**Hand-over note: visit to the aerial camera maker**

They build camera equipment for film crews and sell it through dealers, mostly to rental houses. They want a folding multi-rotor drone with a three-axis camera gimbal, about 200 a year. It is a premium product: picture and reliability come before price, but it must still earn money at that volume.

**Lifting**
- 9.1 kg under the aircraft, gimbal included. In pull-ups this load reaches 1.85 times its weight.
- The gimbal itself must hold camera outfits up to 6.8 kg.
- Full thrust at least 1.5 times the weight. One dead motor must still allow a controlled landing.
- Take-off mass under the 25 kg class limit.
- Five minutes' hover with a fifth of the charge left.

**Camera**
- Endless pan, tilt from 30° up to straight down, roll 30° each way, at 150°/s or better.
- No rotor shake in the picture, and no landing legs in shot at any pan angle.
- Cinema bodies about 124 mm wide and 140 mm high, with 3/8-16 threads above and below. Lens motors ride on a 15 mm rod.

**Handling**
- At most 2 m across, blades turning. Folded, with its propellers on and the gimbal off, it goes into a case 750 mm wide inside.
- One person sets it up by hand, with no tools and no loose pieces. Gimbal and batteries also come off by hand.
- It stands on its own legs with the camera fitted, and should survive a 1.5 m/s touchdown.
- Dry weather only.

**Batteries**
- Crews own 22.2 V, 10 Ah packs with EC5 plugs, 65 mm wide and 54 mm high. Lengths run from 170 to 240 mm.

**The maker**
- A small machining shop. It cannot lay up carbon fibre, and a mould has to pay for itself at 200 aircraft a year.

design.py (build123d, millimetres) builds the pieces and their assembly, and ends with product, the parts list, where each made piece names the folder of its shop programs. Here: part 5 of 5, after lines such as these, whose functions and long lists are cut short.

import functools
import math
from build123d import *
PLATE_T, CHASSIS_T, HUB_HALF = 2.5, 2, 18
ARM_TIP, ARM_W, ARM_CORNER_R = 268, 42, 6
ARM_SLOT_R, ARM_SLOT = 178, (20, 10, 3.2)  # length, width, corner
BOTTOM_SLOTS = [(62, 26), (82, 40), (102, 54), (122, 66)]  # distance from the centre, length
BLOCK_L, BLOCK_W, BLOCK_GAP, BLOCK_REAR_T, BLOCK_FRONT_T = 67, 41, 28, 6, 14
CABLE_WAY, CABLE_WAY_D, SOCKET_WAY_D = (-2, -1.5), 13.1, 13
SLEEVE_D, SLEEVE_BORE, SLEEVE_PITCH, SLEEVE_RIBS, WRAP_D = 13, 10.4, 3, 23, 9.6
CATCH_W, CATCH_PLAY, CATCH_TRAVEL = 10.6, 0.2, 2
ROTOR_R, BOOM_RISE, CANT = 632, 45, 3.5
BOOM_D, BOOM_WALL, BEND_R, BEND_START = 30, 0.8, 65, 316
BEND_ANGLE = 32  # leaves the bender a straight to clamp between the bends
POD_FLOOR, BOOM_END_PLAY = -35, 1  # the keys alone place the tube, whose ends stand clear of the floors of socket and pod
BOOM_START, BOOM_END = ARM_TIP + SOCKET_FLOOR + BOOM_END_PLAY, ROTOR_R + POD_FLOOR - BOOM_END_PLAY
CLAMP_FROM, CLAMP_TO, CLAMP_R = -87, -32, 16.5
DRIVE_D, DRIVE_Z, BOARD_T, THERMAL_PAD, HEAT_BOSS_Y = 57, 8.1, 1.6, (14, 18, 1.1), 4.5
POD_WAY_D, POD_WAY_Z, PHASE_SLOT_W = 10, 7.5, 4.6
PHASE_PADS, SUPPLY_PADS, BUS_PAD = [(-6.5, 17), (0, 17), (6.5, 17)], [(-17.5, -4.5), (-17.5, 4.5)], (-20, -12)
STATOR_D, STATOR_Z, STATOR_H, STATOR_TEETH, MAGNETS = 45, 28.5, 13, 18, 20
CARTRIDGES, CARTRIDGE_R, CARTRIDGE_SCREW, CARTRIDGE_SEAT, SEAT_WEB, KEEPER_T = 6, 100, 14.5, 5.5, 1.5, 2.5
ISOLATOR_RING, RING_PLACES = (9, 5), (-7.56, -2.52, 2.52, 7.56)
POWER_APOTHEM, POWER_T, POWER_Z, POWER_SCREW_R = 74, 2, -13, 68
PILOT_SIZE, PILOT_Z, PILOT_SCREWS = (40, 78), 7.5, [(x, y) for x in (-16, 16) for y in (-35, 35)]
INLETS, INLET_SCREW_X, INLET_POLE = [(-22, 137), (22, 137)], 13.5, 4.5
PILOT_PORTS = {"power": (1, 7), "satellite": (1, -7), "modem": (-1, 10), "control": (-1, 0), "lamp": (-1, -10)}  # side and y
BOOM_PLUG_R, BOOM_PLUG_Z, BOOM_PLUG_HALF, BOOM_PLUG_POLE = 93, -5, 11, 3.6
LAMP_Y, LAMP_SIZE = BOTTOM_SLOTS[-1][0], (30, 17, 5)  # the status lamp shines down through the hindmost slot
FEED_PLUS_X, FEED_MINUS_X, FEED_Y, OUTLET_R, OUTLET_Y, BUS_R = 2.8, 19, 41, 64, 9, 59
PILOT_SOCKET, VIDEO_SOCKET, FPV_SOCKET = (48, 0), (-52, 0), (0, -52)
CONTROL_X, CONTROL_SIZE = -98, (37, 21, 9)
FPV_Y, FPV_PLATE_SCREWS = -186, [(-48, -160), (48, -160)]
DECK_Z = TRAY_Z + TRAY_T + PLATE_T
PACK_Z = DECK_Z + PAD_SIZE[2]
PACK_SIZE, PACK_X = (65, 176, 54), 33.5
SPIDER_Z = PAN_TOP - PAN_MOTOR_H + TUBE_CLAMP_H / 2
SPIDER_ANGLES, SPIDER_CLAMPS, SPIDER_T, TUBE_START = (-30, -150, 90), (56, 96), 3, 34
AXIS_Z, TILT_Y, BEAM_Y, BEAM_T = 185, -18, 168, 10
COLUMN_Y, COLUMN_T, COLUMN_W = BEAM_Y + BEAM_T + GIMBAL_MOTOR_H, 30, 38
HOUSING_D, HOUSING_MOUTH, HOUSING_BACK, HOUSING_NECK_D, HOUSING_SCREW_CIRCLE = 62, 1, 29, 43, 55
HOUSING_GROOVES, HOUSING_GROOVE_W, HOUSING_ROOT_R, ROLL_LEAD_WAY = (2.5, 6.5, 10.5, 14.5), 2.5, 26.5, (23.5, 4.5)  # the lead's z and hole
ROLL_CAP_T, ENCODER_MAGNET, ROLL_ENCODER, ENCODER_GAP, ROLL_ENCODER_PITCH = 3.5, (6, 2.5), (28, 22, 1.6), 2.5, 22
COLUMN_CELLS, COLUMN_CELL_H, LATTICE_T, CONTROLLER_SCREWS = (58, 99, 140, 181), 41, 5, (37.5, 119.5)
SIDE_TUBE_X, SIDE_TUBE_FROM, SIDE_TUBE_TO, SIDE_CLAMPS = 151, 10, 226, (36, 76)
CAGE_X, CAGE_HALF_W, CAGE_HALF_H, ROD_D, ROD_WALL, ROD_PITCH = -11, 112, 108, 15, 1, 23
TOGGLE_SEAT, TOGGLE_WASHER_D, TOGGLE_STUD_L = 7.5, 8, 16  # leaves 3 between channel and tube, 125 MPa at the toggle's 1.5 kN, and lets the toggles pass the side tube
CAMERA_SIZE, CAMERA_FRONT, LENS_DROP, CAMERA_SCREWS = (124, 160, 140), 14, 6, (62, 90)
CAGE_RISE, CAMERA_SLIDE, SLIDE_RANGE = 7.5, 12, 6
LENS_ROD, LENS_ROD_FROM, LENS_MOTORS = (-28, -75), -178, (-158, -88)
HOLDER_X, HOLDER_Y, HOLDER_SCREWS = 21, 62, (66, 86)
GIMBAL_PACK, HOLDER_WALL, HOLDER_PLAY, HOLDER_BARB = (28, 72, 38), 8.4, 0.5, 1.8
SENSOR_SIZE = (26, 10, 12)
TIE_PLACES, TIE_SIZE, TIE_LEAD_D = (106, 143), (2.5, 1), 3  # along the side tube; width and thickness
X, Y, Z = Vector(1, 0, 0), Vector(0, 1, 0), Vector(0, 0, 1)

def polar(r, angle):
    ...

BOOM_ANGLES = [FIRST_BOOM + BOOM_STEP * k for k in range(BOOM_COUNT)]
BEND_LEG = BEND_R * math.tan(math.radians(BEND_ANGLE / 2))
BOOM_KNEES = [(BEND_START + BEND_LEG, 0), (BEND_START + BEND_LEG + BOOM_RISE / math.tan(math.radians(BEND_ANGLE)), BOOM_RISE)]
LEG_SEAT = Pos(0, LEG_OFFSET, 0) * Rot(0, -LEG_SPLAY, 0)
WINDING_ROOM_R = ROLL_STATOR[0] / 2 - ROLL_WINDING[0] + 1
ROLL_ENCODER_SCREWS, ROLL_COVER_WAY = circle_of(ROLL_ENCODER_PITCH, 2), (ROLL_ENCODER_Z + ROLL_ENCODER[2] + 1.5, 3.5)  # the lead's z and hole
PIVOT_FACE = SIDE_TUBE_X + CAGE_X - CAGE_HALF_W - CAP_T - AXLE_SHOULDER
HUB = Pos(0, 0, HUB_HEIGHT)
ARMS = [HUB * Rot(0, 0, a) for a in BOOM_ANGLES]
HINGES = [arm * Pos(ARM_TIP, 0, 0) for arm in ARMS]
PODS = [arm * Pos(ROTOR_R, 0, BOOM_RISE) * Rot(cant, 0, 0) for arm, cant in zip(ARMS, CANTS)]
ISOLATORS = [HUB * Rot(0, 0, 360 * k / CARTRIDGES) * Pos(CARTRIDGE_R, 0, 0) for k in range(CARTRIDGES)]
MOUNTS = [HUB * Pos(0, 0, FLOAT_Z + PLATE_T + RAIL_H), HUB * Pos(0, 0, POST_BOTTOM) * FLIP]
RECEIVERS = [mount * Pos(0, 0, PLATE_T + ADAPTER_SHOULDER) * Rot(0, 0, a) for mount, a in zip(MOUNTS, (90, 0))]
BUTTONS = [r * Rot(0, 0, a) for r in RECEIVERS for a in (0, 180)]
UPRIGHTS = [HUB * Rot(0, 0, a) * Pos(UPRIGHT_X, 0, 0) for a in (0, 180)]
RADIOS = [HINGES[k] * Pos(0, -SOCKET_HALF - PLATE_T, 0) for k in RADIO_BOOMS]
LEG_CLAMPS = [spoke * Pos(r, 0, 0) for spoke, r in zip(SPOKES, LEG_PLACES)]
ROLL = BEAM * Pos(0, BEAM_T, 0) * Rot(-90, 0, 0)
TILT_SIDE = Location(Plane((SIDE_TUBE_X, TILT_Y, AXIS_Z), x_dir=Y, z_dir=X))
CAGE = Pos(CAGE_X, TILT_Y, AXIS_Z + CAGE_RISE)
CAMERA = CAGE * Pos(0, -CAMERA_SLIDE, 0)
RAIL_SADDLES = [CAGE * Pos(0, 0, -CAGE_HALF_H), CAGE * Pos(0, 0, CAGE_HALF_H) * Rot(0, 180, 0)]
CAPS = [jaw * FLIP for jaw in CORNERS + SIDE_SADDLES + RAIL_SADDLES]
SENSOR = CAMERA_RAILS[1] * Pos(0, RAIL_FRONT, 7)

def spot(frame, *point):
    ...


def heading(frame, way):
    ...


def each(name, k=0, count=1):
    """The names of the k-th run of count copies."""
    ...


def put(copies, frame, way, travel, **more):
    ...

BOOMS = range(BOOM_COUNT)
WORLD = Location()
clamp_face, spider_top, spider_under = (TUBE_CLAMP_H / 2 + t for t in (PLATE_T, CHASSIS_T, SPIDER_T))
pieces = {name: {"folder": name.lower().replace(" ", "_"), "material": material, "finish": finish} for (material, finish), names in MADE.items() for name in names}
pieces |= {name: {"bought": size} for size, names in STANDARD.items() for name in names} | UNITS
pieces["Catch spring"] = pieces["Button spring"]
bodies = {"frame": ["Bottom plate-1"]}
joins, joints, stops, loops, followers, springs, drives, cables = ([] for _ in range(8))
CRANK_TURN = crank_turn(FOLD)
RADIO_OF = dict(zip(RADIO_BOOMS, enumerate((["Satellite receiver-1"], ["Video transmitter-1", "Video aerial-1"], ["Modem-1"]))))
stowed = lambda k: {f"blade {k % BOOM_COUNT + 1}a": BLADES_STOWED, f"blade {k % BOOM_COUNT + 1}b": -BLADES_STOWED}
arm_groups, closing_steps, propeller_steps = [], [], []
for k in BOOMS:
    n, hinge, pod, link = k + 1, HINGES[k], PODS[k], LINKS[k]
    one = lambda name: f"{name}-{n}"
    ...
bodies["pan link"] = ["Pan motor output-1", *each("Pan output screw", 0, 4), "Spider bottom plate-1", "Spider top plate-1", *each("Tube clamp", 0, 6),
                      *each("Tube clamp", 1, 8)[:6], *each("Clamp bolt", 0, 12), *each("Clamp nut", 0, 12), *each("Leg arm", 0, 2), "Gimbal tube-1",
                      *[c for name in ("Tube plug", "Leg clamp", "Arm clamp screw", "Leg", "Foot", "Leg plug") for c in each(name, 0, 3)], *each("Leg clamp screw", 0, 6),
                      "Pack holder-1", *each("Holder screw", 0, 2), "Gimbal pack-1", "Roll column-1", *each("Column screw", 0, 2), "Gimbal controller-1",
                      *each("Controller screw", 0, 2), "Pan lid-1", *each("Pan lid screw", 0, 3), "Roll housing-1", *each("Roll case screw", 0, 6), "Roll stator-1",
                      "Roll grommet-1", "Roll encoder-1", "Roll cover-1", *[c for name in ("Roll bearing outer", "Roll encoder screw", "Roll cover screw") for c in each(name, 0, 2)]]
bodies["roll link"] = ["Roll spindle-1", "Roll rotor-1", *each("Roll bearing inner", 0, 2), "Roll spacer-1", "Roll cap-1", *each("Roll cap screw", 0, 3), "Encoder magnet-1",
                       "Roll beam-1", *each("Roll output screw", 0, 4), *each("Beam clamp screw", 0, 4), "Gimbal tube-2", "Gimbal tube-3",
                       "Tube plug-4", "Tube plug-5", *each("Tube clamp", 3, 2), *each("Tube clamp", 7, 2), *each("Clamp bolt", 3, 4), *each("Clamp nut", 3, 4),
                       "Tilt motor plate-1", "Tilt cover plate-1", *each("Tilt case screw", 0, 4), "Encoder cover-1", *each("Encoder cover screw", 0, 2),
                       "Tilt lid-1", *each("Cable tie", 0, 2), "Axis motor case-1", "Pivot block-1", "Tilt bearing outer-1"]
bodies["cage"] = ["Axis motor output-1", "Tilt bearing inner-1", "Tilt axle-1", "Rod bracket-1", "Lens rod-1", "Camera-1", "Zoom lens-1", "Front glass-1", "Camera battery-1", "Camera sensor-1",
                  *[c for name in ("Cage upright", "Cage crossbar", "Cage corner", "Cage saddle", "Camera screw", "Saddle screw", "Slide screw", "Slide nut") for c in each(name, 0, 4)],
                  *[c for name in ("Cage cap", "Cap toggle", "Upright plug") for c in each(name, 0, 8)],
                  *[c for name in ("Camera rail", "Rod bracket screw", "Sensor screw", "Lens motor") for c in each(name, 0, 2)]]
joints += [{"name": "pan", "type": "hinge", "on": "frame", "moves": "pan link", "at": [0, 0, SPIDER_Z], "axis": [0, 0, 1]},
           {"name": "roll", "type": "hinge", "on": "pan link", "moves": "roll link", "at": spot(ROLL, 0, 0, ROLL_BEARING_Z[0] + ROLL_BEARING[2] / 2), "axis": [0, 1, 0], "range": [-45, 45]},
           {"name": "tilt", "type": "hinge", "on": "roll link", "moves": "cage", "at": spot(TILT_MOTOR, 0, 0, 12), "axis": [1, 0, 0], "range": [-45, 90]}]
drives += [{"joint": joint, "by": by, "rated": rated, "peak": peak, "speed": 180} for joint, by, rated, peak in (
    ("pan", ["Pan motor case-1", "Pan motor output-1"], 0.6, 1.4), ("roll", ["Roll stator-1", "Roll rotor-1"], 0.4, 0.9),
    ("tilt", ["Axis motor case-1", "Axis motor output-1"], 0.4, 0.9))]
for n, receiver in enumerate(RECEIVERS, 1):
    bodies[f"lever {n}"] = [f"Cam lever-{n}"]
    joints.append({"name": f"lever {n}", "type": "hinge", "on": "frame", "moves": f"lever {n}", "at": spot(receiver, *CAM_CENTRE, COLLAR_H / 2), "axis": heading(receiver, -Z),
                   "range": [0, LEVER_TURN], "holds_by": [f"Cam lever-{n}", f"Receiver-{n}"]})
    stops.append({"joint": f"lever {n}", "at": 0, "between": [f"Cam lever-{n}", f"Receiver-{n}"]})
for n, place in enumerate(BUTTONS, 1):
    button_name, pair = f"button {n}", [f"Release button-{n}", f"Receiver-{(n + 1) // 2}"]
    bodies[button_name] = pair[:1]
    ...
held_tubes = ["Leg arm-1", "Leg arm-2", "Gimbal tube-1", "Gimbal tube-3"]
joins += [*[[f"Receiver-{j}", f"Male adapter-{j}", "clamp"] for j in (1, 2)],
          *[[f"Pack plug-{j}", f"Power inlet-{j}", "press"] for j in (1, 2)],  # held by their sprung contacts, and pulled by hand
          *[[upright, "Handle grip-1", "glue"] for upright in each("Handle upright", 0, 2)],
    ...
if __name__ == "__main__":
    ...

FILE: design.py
    def cartridge_steps(k):
        """It slides in between the two plates, as it does when it is changed."""
        place, n = ISOLATORS[k], k + 1
        return [{"group": f"cartridge {n}", "steps": [
            {"put": [f"Base keeper-{n}", f"Cartridge keeper-{n}"]}, *[put([ring], place, Y, 38) for ring in each("Isolator ring", k, len(RING_PLACES))],
            put([f"Cartridge base-{n}"], HUB, -Z, 10), put([f"Cartridge seat-{n}"], HUB, Z, 10)]},
            put([f"@cartridge {n}"], place, X, 25), put(each("Base screw", k, 2), HUB, Z, 32), put(each("Cartridge screw", k, 2), HUB, Z, 14)]

    def adapter_steps(j):
        return [{"group": f"adapter {j + 1}", "steps": [{"put": [f"Male adapter-{j + 1}"]}, put([f"Adapter plate-{j + 1}"], MOUNTS[j], -Z, 10), put(each("Adapter screw", j, 4), MOUNTS[j], -Z, 10)]},
                put([f"@adapter {j + 1}"], MOUNTS[j], Z, 15), put(each(("Upper post screw", "Lower post screw")[j], 0, 4), MOUNTS[j], Z, 25)]

    def lever_steps(j):
        return [put([f"Cam lever-{j + 1}"], RECEIVERS[j], -Z, 12), put([f"Cam barrel-{j + 1}"], RECEIVERS[j], -Z, 12), put([f"Collar screw-{j + 1}"], RECEIVERS[j], Y, 24)]

    def catch_steps(j):
        return [put([f"{name}-{i + 1}"], BUTTONS[i], way, 30) for i in (2 * j, 2 * j + 1) for name, way in (("Button spring", Y), ("Release button", Y), ("Button pin", X))]

    def cap_steps(j):
        return [put([f"Cage cap-{j + 1}"], CAPS[j], Z, 10), put([f"Cap toggle-{j + 1}"], CAPS[j], Z, TOGGLE_STUD_L + 4)]

    def crossbar_steps(j):
        """Two corners on two tubes, with the saddle and its camera rail."""
        saddle = RAIL_SADDLES[j]
        return [{"group": f"crossbar {j + 1}", "steps": [
            {"put": [f"Cage corner-{2 * j + 1}"]}, put(each("Cage crossbar", j, 2), CAGE, X, 25), put([f"Cage corner-{2 * j + 2}"], CAGE, X, 25),
            {"group": f"rail {j + 1}", "steps": [{"put": [f"Camera rail-{j + 1}"]}, put([f"Cage saddle-{j + 3}"], saddle, -Z, 10), put(each("Slide screw", j, 2), saddle, -Z, 22),
                                                  put(each("Slide nut", j, 2), saddle, Z, 10)]},
            put([f"@rail {j + 1}"], saddle, Z, 20), *cap_steps(j + 6)]},
            put([f"@crossbar {j + 1}"], saddle, -Z, 20), put(each("Camera screw", j, 2), saddle, -Z, 18)]

    cage_steps = [
        {"put": ["Camera-1", "Zoom lens-1", "Front glass-1", "Camera battery-1"]}, *crossbar_steps(0), *crossbar_steps(1),
        put(each("Cage upright", 0, 2), CAGE, -X, 15), put(each("Cage upright", 1, 2), CAGE, X, 15), *[step for j in range(4) for step in cap_steps(j)],
        put(each("Upright plug", 0, 4), CAGE, Z, 12), put(each("Upright plug", 1, 4), CAGE, -Z, 12),
        {"group": "axle", "steps": [{"put": ["Tilt axle-1"]}, put(["Cage saddle-1"], CAGE, X, 10), put(each("Saddle screw", 0, 2), CAGE, X, 20)]},
        put(["@axle"], CAGE, -X, 15), *cap_steps(4),
        {"group": "tilt motor", "steps": [{"put": ["Axis motor case-1", "Axis motor output-1"]}, put(["Cage saddle-2"], CAGE, -X, 10), put(each("Saddle screw", 1, 2), CAGE, -X, 20)]},
        put(["@tilt motor"], CAGE, X, 15), *cap_steps(5),
        put(["Rod bracket-1"], CAGE, -Y, 20), put(each("Rod bracket screw", 0, 2), CAGE, -Y, 20), put(["Camera sensor-1"], CAGE, -Y, 10), put(each("Sensor screw", 0, 2), CAGE, -Y, 20),
        {"group": "lens motors", "steps": [{"put": ["Lens rod-1"]}, put(["Lens motor-2"], CAGE, Y, 70), put(["Lens motor-1"], CAGE, -Y, 40)]},
        {"put": ["@lens motors"], "path": [[0, -11, 0], [-40, 0, -40]]},
        put(["Tilt motor plate-1"], CAGE, X, 10), put(each("Tilt case screw", 0, 4), CAGE, X, 12), put(each("Tube clamp", 3, 2), CAGE, X, 20), put(["Gimbal tube-3"], CAGE, X, 30),
        put(each("Tube clamp", 7, 2), CAGE, X, 20), put(["Encoder cover-1"], CAGE, X, 35), put(["Tilt cover plate-1"], CAGE, X, 10), put(["Tilt lid-1"], CAGE, X, 10),
        put(each("Clamp bolt", 3, 4) + each("Encoder cover screw", 0, 2), CAGE, X, 45), put(each("Clamp nut", 3, 4), CAGE, -X, 7),
        {"group": "pivot", "steps": [{"put": ["Pivot block-1"]}, put(["Tilt bearing outer-1", "Tilt bearing inner-1"], CAGE, X, 10), put(["Gimbal tube-2"], CAGE, Y, 25)]},
        put(["@pivot"], CAGE, -X, 15),
        {"group": "column", "steps": [
            {"put": ["Roll housing-1"]}, put(["Roll bearing outer-1", "Roll bearing inner-1"], ROLL, -Z, 35), put(["Roll spindle-1"], ROLL, -Z, 62), put(["Roll spacer-1"], ROLL, Z, 30),
            put(["Roll bearing outer-2", "Roll bearing inner-2"], ROLL, Z, 10), put(["Roll cap-1"], ROLL, Z, 10), put(each("Roll cap screw", 0, 3), ROLL, Z, 14), put(["Encoder magnet-1"], ROLL, Z, 6),
            put(["Roll grommet-1"], ROLL, Y, 10), put(["Roll stator-1"], ROLL, -Z, 28), put(["Roll rotor-1"], ROLL, -Z, 26), put(["Roll beam-1"], ROLL, -Z, 10), put(each("Roll output screw", 0, 4), ROLL, -Z, 20),
            put(["Roll column-1"], ROLL, Z, 38), put(each("Roll case screw", 0, 6), ROLL, Z, 36),
            {"group": "roll encoder", "steps": [{"put": ["Roll cover-1"]}, put(["Roll encoder-1"], ROLL, -Z, 18), put(each("Roll encoder screw", 0, 2), ROLL, -Z, 22)]},
            put(["@roll encoder"], ROLL, Z, 15), put(each("Roll cover screw", 0, 2), ROLL, Z, 28), put(["Gimbal controller-1"], CAGE, Y, 10), put(each("Controller screw", 0, 2), CAGE, Y, 30)]},
        put(["@column"], CAGE, Y, 80), put(each("Beam clamp screw", 0, 4), CAGE, Z, 18), put(["Tube plug-4", "Tube plug-5"], CAGE, Y, 12), {"put": each("Cable tie", 0, 2), "in_place": "tied"}]
    gimbal_steps = [
        {"put": ["Spider bottom plate-1"]}, put(["Pan motor case-1", "Pan motor output-1"], HUB, Z, 10), put(each("Pan output screw", 0, 4), HUB, -Z, 12),
        put(["Pan lid-1"], HUB, -Z, 10), put(each("Pan lid screw", 0, 3), HUB, Z, 14), put(each("Tube clamp", 0, 6), HUB, Z, 10), put(held_tubes[:3], HUB, Z, 20), put(each("Tube clamp", 1, 8)[:6], HUB, Z, 20),
        {"group": "spider top", "steps": [{"put": ["Spider top plate-1"]}, put(["Pack holder-1"], HUB, X, 15), put(each("Holder screw", 0, 2), HUB, Z, 12)]},
        put(["@spider top"], HUB, Z, 45), put(each("Clamp bolt", 0, 12), HUB, Z, 45), put(each("Clamp nut", 0, 12), HUB, -Z, 8), put(["Gimbal pack-1"], HUB, Y, 80),
        put(["Receiver-2"], HUB, Z, 10), put(each("Pan case screw", 0, 4), HUB, Z, 45), *lever_steps(1),
        {"group": "cage", "steps": cage_steps}, put(["@cage"], HUB, Y, 75), put(each("Column screw", 0, 2), HUB, X, 25),
        *[step for j, c in enumerate(LEG_CLAMPS) for step in (
            put([f"Leg clamp-{j + 1}"], c, X, 30), put([f"Arm clamp screw-{j + 1}"], c, Z, 20), put([f"Tube plug-{j + 1}"], c, X, 12), put([f"Leg-{j + 1}"], c * LEG_SEAT, -Z, 40),
            put(each("Leg clamp screw", j, 2), c * LEG_SEAT, X, 15), put([f"Foot-{j + 1}"], c * LEG_SEAT, -Z, 12), put([f"Leg plug-{j + 1}"], c * LEG_SEAT, Z, 12))]]
    tray_steps = [
        {"put": ["Receiver-1"]}, *lever_steps(0), put(["Tray base-1"], HUB, Z, 10), put(["Tray deck-1"], HUB, Z, 10), put(each("Tray screw", 0, 4), HUB, Z, 14), put(["Battery pad-1"], HUB, Z, 10),
        put(each("Battery stop", 0, 2), HUB, Z, 10), put(each("Stop screw", 0, 6), HUB, Z, 25), put(each("Stop knob", 0, 6), HUB, -Z, 20),
        put(each("Pack wall", 0, 2), HUB, Z, 10), put(each("Pack wall screw", 0, 4), HUB, -Z, 12), put(each("Flight pack", 0, 2), HUB, Z, 30),
        {"group": "handle", "steps": [{"put": ["Handle grip-1"]}, put(["Handle upright-1"], HUB, X, 20), put(["Handle upright-2"], HUB, -X, 20)]},
        put(["@handle"], HUB, Z, 70), put(each("Upright screw", 0, 4), HUB, -Z, 12), put(each("Battery strap", 0, 2), HUB, Z, 60),
        *[put(each(name, j, 2), UPRIGHTS[j], X, 14) for j in (0, 1) for name in ("Strap stud", "Stud screw")]]
    top_steps = [
        {"put": ["Top plate-1"]}, put(each("Base nut", 0, 2 * CARTRIDGES), HUB, -Z, 5),
        {"group": "autopilot", "steps": [{"put": ["Autopilot shell-1"]}, put(["Autopilot board-1"], HUB, Z, 15), put(each("Autopilot screw", 0, 4), HUB, Z, 18)]},
        put(["@autopilot"], HUB, -Z, 10), put(each("Shell screw", 0, 2), HUB, Z, 12),
        put(["Pilot camera plate-1"], HUB, Z, 10), put(each("Camera plate screw", 0, 2), HUB, Z, 14), put(each("Camera plate nut", 0, 2), HUB, -Z, 8)]
    order = [
        {"put": ["Bottom plate-1"]}, put(each("Board spacer", 0, 4), HUB, Z, 10), put(["Power board-1"], HUB, Z, 10), put(each("Power board screw", 0, 4), HUB, -Z, 20),
        put(each("Hub pillar", 0, 4), HUB, Z, 10), put(each("Inlet spacer", 0, 4), HUB, Z, 10), put(each("Power inlet", 0, 2), HUB, Z, 10), put(each("Inlet screw", 0, 4), HUB, -Z, 38),
        put(["Control receiver-1", "Status lamp-1"], HUB, Z, 10), put(each("Post buffer", 0, 4) + each("Slot grommet", 0, 3), HUB, -Z, 6), *arm_groups, put(each("Side wall", 0, 8), HUB, Z, 40),
        put(each("Bottom screw", 0, 32) + each("Wall screw", 0, 8), HUB, -Z, 12),
        {"group": "top", "steps": top_steps}, put(["@top"], HUB, Z, 30), put(each("Top screw", 0, 16) + each("Wall screw", 1, 8) + each("Pillar screw", 0, 4), HUB, Z, 12), *closing_steps,
        put(["Pilot camera bridge-1"], HUB, -Z, 10), put(each("Camera plate screw", 0, 6)[2:], HUB, Z, 14), put(each("Camera plate nut", 0, 6)[2:], HUB, -Z, 8),
        put(["Pilot camera-1"], HUB, -Y, 30), put(each("Pilot camera screw", 0, 3), HUB, Z, 12),
        {"group": "float", "steps": [{"put": ["Floating plate-1"]}, put(each("Stiffening rail", 0, 2), HUB, Z, 10), put(each("Rail screw", 0, 4), HUB, -Z, 14)]},
        put(each("Tie post", 0, 4), HUB, -Z, 70), *adapter_steps(1), put(["@float"], HUB, Z, 15), *adapter_steps(0),
        *[step for k in range(CARTRIDGES) for step in cartridge_steps(k)], *propeller_steps,
        {"group": "gimbal", "steps": gimbal_steps}, put(["@gimbal"], HUB, -Z, 30), *catch_steps(1),
        {"group": "tray", "steps": tray_steps}, put(["@tray"], HUB, Z, 30), *catch_steps(0), put(each("Pack plug", 0, 2), HUB, Z, 15)]

    # Rails
    #   22.2 V: two 6S packs in parallel, 126 A rated and 340 A peak, by two EC5 inlets and 8 AWG leads to the power board. Pulling both plugs is the stop.
    #           Flight packs have no cut-out, as it would drop the aircraft; each branch has its fuse on the power board.
    #           Each boom's fuses (2 x 30 A), XT60 plug and 12 AWG pair (43 A peak) feed the drive board in its pod, which gives the motor its three phases and lights the coloured lamp.
    #           The drives sense the rotor from its phases and brake it electrically. Each limits its current by a shunt, which trips the bridge at 60 A, and its heat by a thermistor.
    #           The autopilot commands them by the lead in each boom: CAN at 500 kbit/s, which bears stubs of that length, and a one-wire serial line in reserve.
    #           It reads the packs' voltage from a divider on the power board, and counts their charge from the currents that the drives report.
    #   5.5 V, 3 A, from a converter on the power board, fused at its input: autopilot with its inertial sensors and barometer, 0.3 A. The satellite receiver, the modem,
    #           the control receiver and the status lamp draw 0.8 A through it, each by a 5 V regulator of its own that limits a short to 1 A and shuts down when hot.
    #           The autopilot's feed has eight cores, two each for supply and ground, from JST PH to JST GH; no other lead has eight ways.
    #   12 V, 1 A, from a second converter there, fused at its input: pilot's camera and video transmitter, by JST XH plugs, where the booms' command leads have JST PH.
    #   14.8 V, 8 A, from the gimbal's pack: its controller, with one lead for phases and encoder to each of the pan and tilt motors, one each to the roll motor and its encoder,
    #           and one to the inertial sensor on the camera's upper rail, on which it closes its loops.
    #           The pan motor's coils turn with the pan link, so no lead crosses that axis.
    #   14.4 V from the camera's battery, by its lead to the camera and through it: the two lens motors and the camera's radio.
    def run(body, frame, *stations):
        """Each station is a point and the way the lead heads there."""
        return [[body, spot(frame, *s[:3]), heading(frame, Vector(s[3:]).normalized())] for s in stations]

    def lead(d, through, colour="black"):
        cables.append({"d": d, "finish": f"{colour} rubber", "through": through})

    SLACK = [(116, 12, 0, 1), (116, 24, 0, 1), (128, 36, 1, 0), (140, 24, 0, -1), (140, 12, 0, -1), (152, 0, 1, 0)]  # 52 mm, of which the fold draws out 40
    board_top, slope = POWER_Z + POWER_T, (*polar(1, BEND_ANGLE)[:1], 0, polar(1, BEND_ANGLE)[1])
    wrap_end, plug_in, plug_out = ARM_TIP - BLOCK_L - 36, BOOM_PLUG_R - BOOM_PLUG_HALF, BOOM_PLUG_R + BOOM_PLUG_HALF
    bows = [-1 if polar(1, angle)[0] > 0 else 1 for angle in BOOM_ANGLES]  # each boom's slack lies toward the nose
    for (x, y), side in zip(INLETS, (-1, 1)):
        for pole, pad, passing, colour in ((-side * INLET_POLE, FEED_PLUS_X, 6, "red"), (side * INLET_POLE, FEED_MINUS_X, 17, "black")):
            lead(5.5, run("frame", HUB, (side * PACK_X + pole, PACK_SIZE[1] / 2, PACK_Z + 38, 0, 1, 0), (x + pole, y, DECK_Z - 8, 0, 0, -1), (x + pole, y, HUB_HALF + 24, 0, 0, -1)), colour)
            lead(5.5, run("frame", HUB, (x + pole, y - 5, 7, 0, -1, 0), (side * passing, 80, 7, -side * 0.1, -1, -0.15), (side * pad, FEED_Y, board_top, 0, -1, -1)), colour)

    for k in BOOMS:
        boom, arm, pod, bow = f"boom {k + 1}", ARMS[k], PODS[k], bows[k]
        for d, colour, y, z, layer, pole, end in ((4, "red", -2.1, -1, -2.8, -1, SUPPLY_PADS[0]), (4, "black", 2.1, -1, -7, 1, SUPPLY_PADS[1]), (2.4, "black", 0, 2.6, 0.8, 0, None)):
            if end:
                lead(d, run("frame", arm, (OUTLET_R, pole * OUTLET_Y, board_top, 1, 0, 1), (plug_in, pole * BOOM_PLUG_POLE, BOOM_PLUG_Z, 1, -0.3 * pole, 0)), colour)
                first, last = [(plug_out, pole * BOOM_PLUG_POLE, BOOM_PLUG_Z, 1, 0, 0)], [(*end, DRIVE_Z + d / 2, 1, 0.3 * y / 2, 0)]
            else:
                first, last = [(BUS_R, 0, board_top + 6, 0, 0.3 * bow, 1), (POWER_SCREW_R, 7 * bow, 3, 1, 0, 0), (plug_out, 0, 1.5, 1, 0, 0)], [(-25, -2, 4.2, 1, -1, 0), (*BUS_PAD, 4, 0.2, -1, 0)]
            way = (CABLE_WAY[0] + y, CABLE_WAY[1] + z, 1, 0, 0)
            lead(d, run("frame", arm, *first, *[(u, bow * v, layer, du, bow * dv, 0) for u, v, du, dv in SLACK], (wrap_end, *way), (ARM_TIP - 8, *way))
                 + run(boom, arm, (BOOM_START + 6, *way), (BEND_START, y, z, 1, 0, 0), ((BOOM_KNEES[0][0] + BOOM_KNEES[1][0]) / 2, y, BOOM_RISE / 2 + z, *slope),
                       (BOOM_KNEES[1][0] + BEND_LEG, y, BOOM_RISE + z, 1, 0, 0))
                 + run(boom, pod, (CLAMP_FROM, y, 4 - z, 1, 0, 0), (POD_FLOOR, y, POD_WAY_Z - z, 1, 0, 0), *last), colour)
        lead(WRAP_D, run("frame", arm, *[(x, *CABLE_WAY, 1, 0, 0) for x in (wrap_end, ARM_TIP - 8)]) + run(boom, arm, (BOOM_START + 6, *CABLE_WAY, 1, 0, 0)))  # their wrap
        for x, y in PHASE_PADS:
            lead(2.5, run(boom, pod, (x, y, DRIVE_Z, 0, 0, 1), (x, y, STATOR_Z - 2.5, 0, 0, 1)))
    socket_top, port_z = board_top + 6, PILOT_Z + BOARD_T + 2.2

    def port(name):
        """The last two stations of a lead that ends in one of the autopilot's sockets."""
        side, y = PILOT_PORTS[name]
        return [(side * (PILOT_SIZE[0] / 2 + out), y, port_z, -side, 0, 0) for out in (12, -1)]

    # The autopilot's leads are long enough to be plugged in with the top plate held 80 mm up.
    lead(2.5, run("frame", HUB, (*PILOT_SOCKET, socket_top, 0, 0, 1), (60, 0, 6, 1, 0, 0), (92, -6, 7, 1, 0, 0), (102, 4, 9, 0, 1, 0), (92, 14, port_z, -1, 0, 0), *port("power")))
    for k, start, ends in ((6, (86, -7.5, -22), [(118, -22, 6, -0.4, 1, 0.2), (100, -14, 12, -1, 0, 0), *port("satellite")]),
                           (1, (94, -5, -11), [(-112, -22, 6, 0.6, 1, 0), (-75, -4, 4, 1, 0.2, 0), (*VIDEO_SOCKET, socket_top, 0.5, 0.2, -1)]),
                           (2, (86, -4.5, -2), [(-112, 66, 6, 1, -0.2, 0.2), (-92, 40, 10, 0.2, -1, 0), (-70, 12, port_z, 1, -0.3, 0), *port("modem")])):
        lead(2.5, run(f"boom {k + 1}", RADIOS[RADIO_OF[k][0]], (*start, -1, 0, -1), (70, -5, -25, -1, 0, 0), (47, -5, -16, -1, 0, 0), (26, -5, -27, -1, 0, 0))
             + run("frame", HINGES[k], (-18, -16, -23, -1, 0.3, 0), (-66, 0, -24, -1, 0, 0), (ARM_SLOT_R - ARM_TIP, 0, -19, -1, 0, 0.6), (-125, -12 * bows[k], -11, -1, -0.3 * bows[k], 0.5))
             + run("frame", HUB, *ends))
    slot = BOTTOM_SLOTS[-1][0]
    lead(2, run("frame", HUB, (0, FPV_Y + 9, -13, 0, 1, -0.6), (0, -148, -24, 0, 1, 0), (0, -slot, -19, 0, 1, 1), (0, -85, 2, 0, 1, 0), (*FPV_SOCKET, socket_top, 0, 0.5, -1)))
    lead(2.5, run("frame", HUB, (CONTROL_X + 10, 0, CONTROL_SIZE[2] - HUB_HALF, -0.6, 0, 1), (-112, 0, -2, -1, 0, 0), (-122, 0, 6, 0, 0, 1), (-112, 0, 13, 1, 0, 0), *port("control")))
    # The status lamp's lead has three cores: 5 V, and the switched returns of red and white.
    lead(2, run("frame", HUB, (-LAMP_SIZE[0] / 2, LAMP_Y, -15, -1, -0.6, 0.3), (-24, 100, -12, 0, -1, 0.3), (-36, 70, 8, -0.5, -1, 0.3), (-48, 30, 15, -0.3, -1, 0), (-52, 0, 15, 0, -1, 0), *port("lamp")))
    lead(1.5, run("frame", HUB, (CONTROL_X - CONTROL_SIZE[0] / 2, -5, -14, -1, 0, 0), (-slot - 1, -6, -19, -0.6, -0.2, -1), (-140, -11, -23, -1, -0.42, 0), (-234, -51, -23, -1, -0.42, 0)))  # its aerial

    back, low, high, under = COLUMN_Y + COLUMN_T + 12, AXIS_Z + CONTROLLER_SCREWS[0] + 7, AXIS_Z + CONTROLLER_SCREWS[1] - 7, SPIDER_Z - spider_under
    lead(4, run("pan link", WORLD, (43, HOLDER_Y + GIMBAL_PACK[1], SPIDER_Z, 0, 1, 0), (24, 205, SPIDER_Z - 35, -0.1, 1, -1), (14, back, high + 25, -0.2, 0.1, -1), (13, back, high, 0, 0, -1)))
    lead(3, run("pan link", WORLD, (7, back, high, 0, 0, 1), (22, back - 14, high + 45, 0.1, -1, 1), (21, 185, under - 4, -0.2, -1, 0.2), (0, 120, under - 3, 0, -1, 0), (0, 35, under - 6, 0, -1, -0.05),
                (0, 10, under - 6.5, 0, -1, 0), (0, 0, under + SPIDER_T, 0, 0, 1)))
    lead(3, run("pan link", WORLD, (13, back, low, 0.3, 0, -1), (35, back - 8, AXIS_Z + 8, 0.1, -0.3, -1))
         + run("pan link", ROLL, (22, 37, 36, -1, 0.5, -0.7), (8, 43, ROLL_LEAD_WAY[0] + 2, -1, 0, -0.4), (0, HOUSING_D / 2 + 2, ROLL_LEAD_WAY[0], 0, -1, 0), (0, WINDING_ROOM_R - 1, ROLL_LEAD_WAY[0], 0, -1, 0)))
    lead(2.5, run("pan link", WORLD, (-13, back + 5, low, -0.3, 0, -1))
         + run("pan link", ROLL, *[(x, y, ROLL_COVER_WAY[0], u, v, 0) for x, y, u, v in ((-30, 0, 0, 1), (-10, 35, 1, 0.2), (0, 25, 0, -1), (0, ROLL_ENCODER[1] / 2 - 2, 0, -1))]))
    # The tilt motor's lead winds once round the roll motor, loosely.
    behind, edge = BEAM_Y + BEAM_T + 3, AXIS_Z - 16
    lead(3, run("pan link", WORLD, (19, back, low + 12, 1, -0.3, -0.3), (48, COLUMN_Y - 4, AXIS_Z + 10, 0.1, -0.4, -1), (10, COLUMN_Y - 10, AXIS_Z - 50, -1, -0.1, -0.2))
         + run("roll link", WORLD, (-43, behind + 3, AXIS_Z - 5, 0, -0.1, 1), (0, behind, AXIS_Z + 37, 1, 0, 0), (85, behind, AXIS_Z - 8, 1, 0, -0.2), (128, 184, edge + 6, 1, 0.3, -0.3),
               (152, 192, edge - 5, 1, 0, -0.5), (160, 175, edge - 9, 0, -1, 0), *[(SIDE_TUBE_X, y, edge + 1, 0, -1, 0) for y in TIE_PLACES[::-1]], (SIDE_TUBE_X, 61, edge - 7, 0, -1, 0))
         + run("roll link", TILT_SIDE, (24, -25, -4, -1, 0, 0), (4, -9, -4, -0.2, 1, -0.1), (0, 0, -clamp_face, 0, 0, -1)))
    # The sensor's lead winds round the roll motor the other way, and once round the tilt axle.
    gap = PIVOT_FACE - SIDE_TUBE_X + 4
    lead(2, run("pan link", WORLD, (-19, back, low + 12, -1, -0.3, -0.3), (-52, COLUMN_Y - 2, AXIS_Z + 10, -0.1, -0.3, -1), (-10, COLUMN_Y - 5, AXIS_Z - 54, 1, -0.1, -0.2))
         + run("roll link", WORLD, (41, behind + 7, AXIS_Z - 5, 0, 0, 1), (0, behind + 4, AXIS_Z + 38, -1, 0, 0), (-85, behind, AXIS_Z - 8, -1, 0, -0.2), (-128, behind, edge, -1, -0.2, -0.5),
               (-142, 168, edge - 5, -0.3, -1, 0), (-146, 140, edge, 0, -1, 0.1), (-146, 50, edge - 1, 0, -1, 0), (gap, TILT_Y, AXIS_Z - 28, 0, -1, 0), (gap, TILT_Y - 28, AXIS_Z, 0, 0, 1))
         + run("cage", CAGE, (gap - CAGE_X, 0, 24, 0, 1, 0.5), (-CAGE_HALF_W - 9, 0, 55, 0.3, -0.3, 1), (-CAGE_HALF_W, 0, 75, 1, 0, 1), (-85, -12, 92, 1, -0.4, 0))
         + run("cage", SENSOR, (SENSOR_SIZE[0] / 2, -SENSOR_SIZE[1] / 2, 0, -1, 0, 0)))
    flank = -CAMERA_SIZE[0] / 2
    plugs = [y + CAMERA_SLIDE + 4.5 for y in LENS_MOTORS]
    lead(4, run("cage", CAMERA, (-82, plugs[0], -131, 0, 1, -0.2), (-78, -92, -140, 0.1, 1, -0.2), (-68, -55, -147, 0, 1, 0), (-67, -35, -120, 0, 0, 1), (-76, -10, -62, 0, 1, 1), (flank, 35, -48, 1, 0.5, 0)))
    lead(4, run("cage", CAMERA, (-82, plugs[1], -131, 0, 1, 0), (-82, -36, -105, 0, 0.1, 1), (-85, -8, -50, 0, 1, 1), (flank, 35, -34, 1, 0.5, 0)))
    lead(4, run("cage", CAMERA, (-flank + 34, 150, 70, 0, 0, 1), (-flank + 14, 150, 82, -1, 0, 0), (-flank - 16, 150, CAMERA_SIZE[2] / 2, -0.3, 0, -1)))
    lead(3, run("cage", CAMERA, (-66, CAMERA_FRONT + 16, 78, -1, 0, -0.3), (-93, 36, 55, -0.2, 0.2, -1), (-88, 40, 5, 0.3, 0.1, -1), (flank, 45, -15, 1, 0.2, 0)))

    rotors = lambda turns: {f"rotor {k + 1}": 360 * turns for k in BOOMS}
    product = {
        "name": "Folding eight-rotor cinema drone with camera gimbal",
        "yearly": 200,
        "pieces": pieces, "bodies": bodies, "joins": joins, "joints": joints, "stops": stops, "loops": loops, "followers": followers,
        "springs": springs, "drives": drives, "cables": cables, "order": order,
        # The gimbal's limit for a camera outfit. The aircraft's, gimbal included, is 9.1 kg.
        "tools": [{"on": "Camera rail-1", "at": [0, TILT_Y, AXIS_Z], "payload_kg": 6.8}],
        "balances": True,
        "show": [{"move": {**rotors(2), "tilt": 45, "pan": 40}, "seconds": 1.5, "steady": True},
                 {"move": {**rotors(5), "tilt": -20, "roll": 25, "pan": -40}, "seconds": 1.5, "steady": True},
                 {"move": {**rotors(8), "tilt": 0, "roll": 0, "pan": 0}, "seconds": 1.5, "steady": True},
                 {"move": {joint: to for k in BOOMS for joint, to in {**stowed(k), f"catch {k + 1}": CATCH_TRAVEL}.items()}, "seconds": 0.6},
                 {"move": {f"latch {k + 1}": CRANK_TURN for k in BOOMS}, "seconds": 1.4},
                 {"move": {joint: to for k in BOOMS for joint, to in ((f"clip {k + 1}.turn", 90), (f"catch {k + 1}", 0))}, "seconds": 0.4}],
        "spec": {"grams": 17400, "volts": 22.2, "loads": [{"on": "Motor pod-1", "newtons": 41, "way": [0, 0, 1]}, {"on": "Male adapter-2", "newtons": 165, "way": [0, 0, -1]}]},
    }
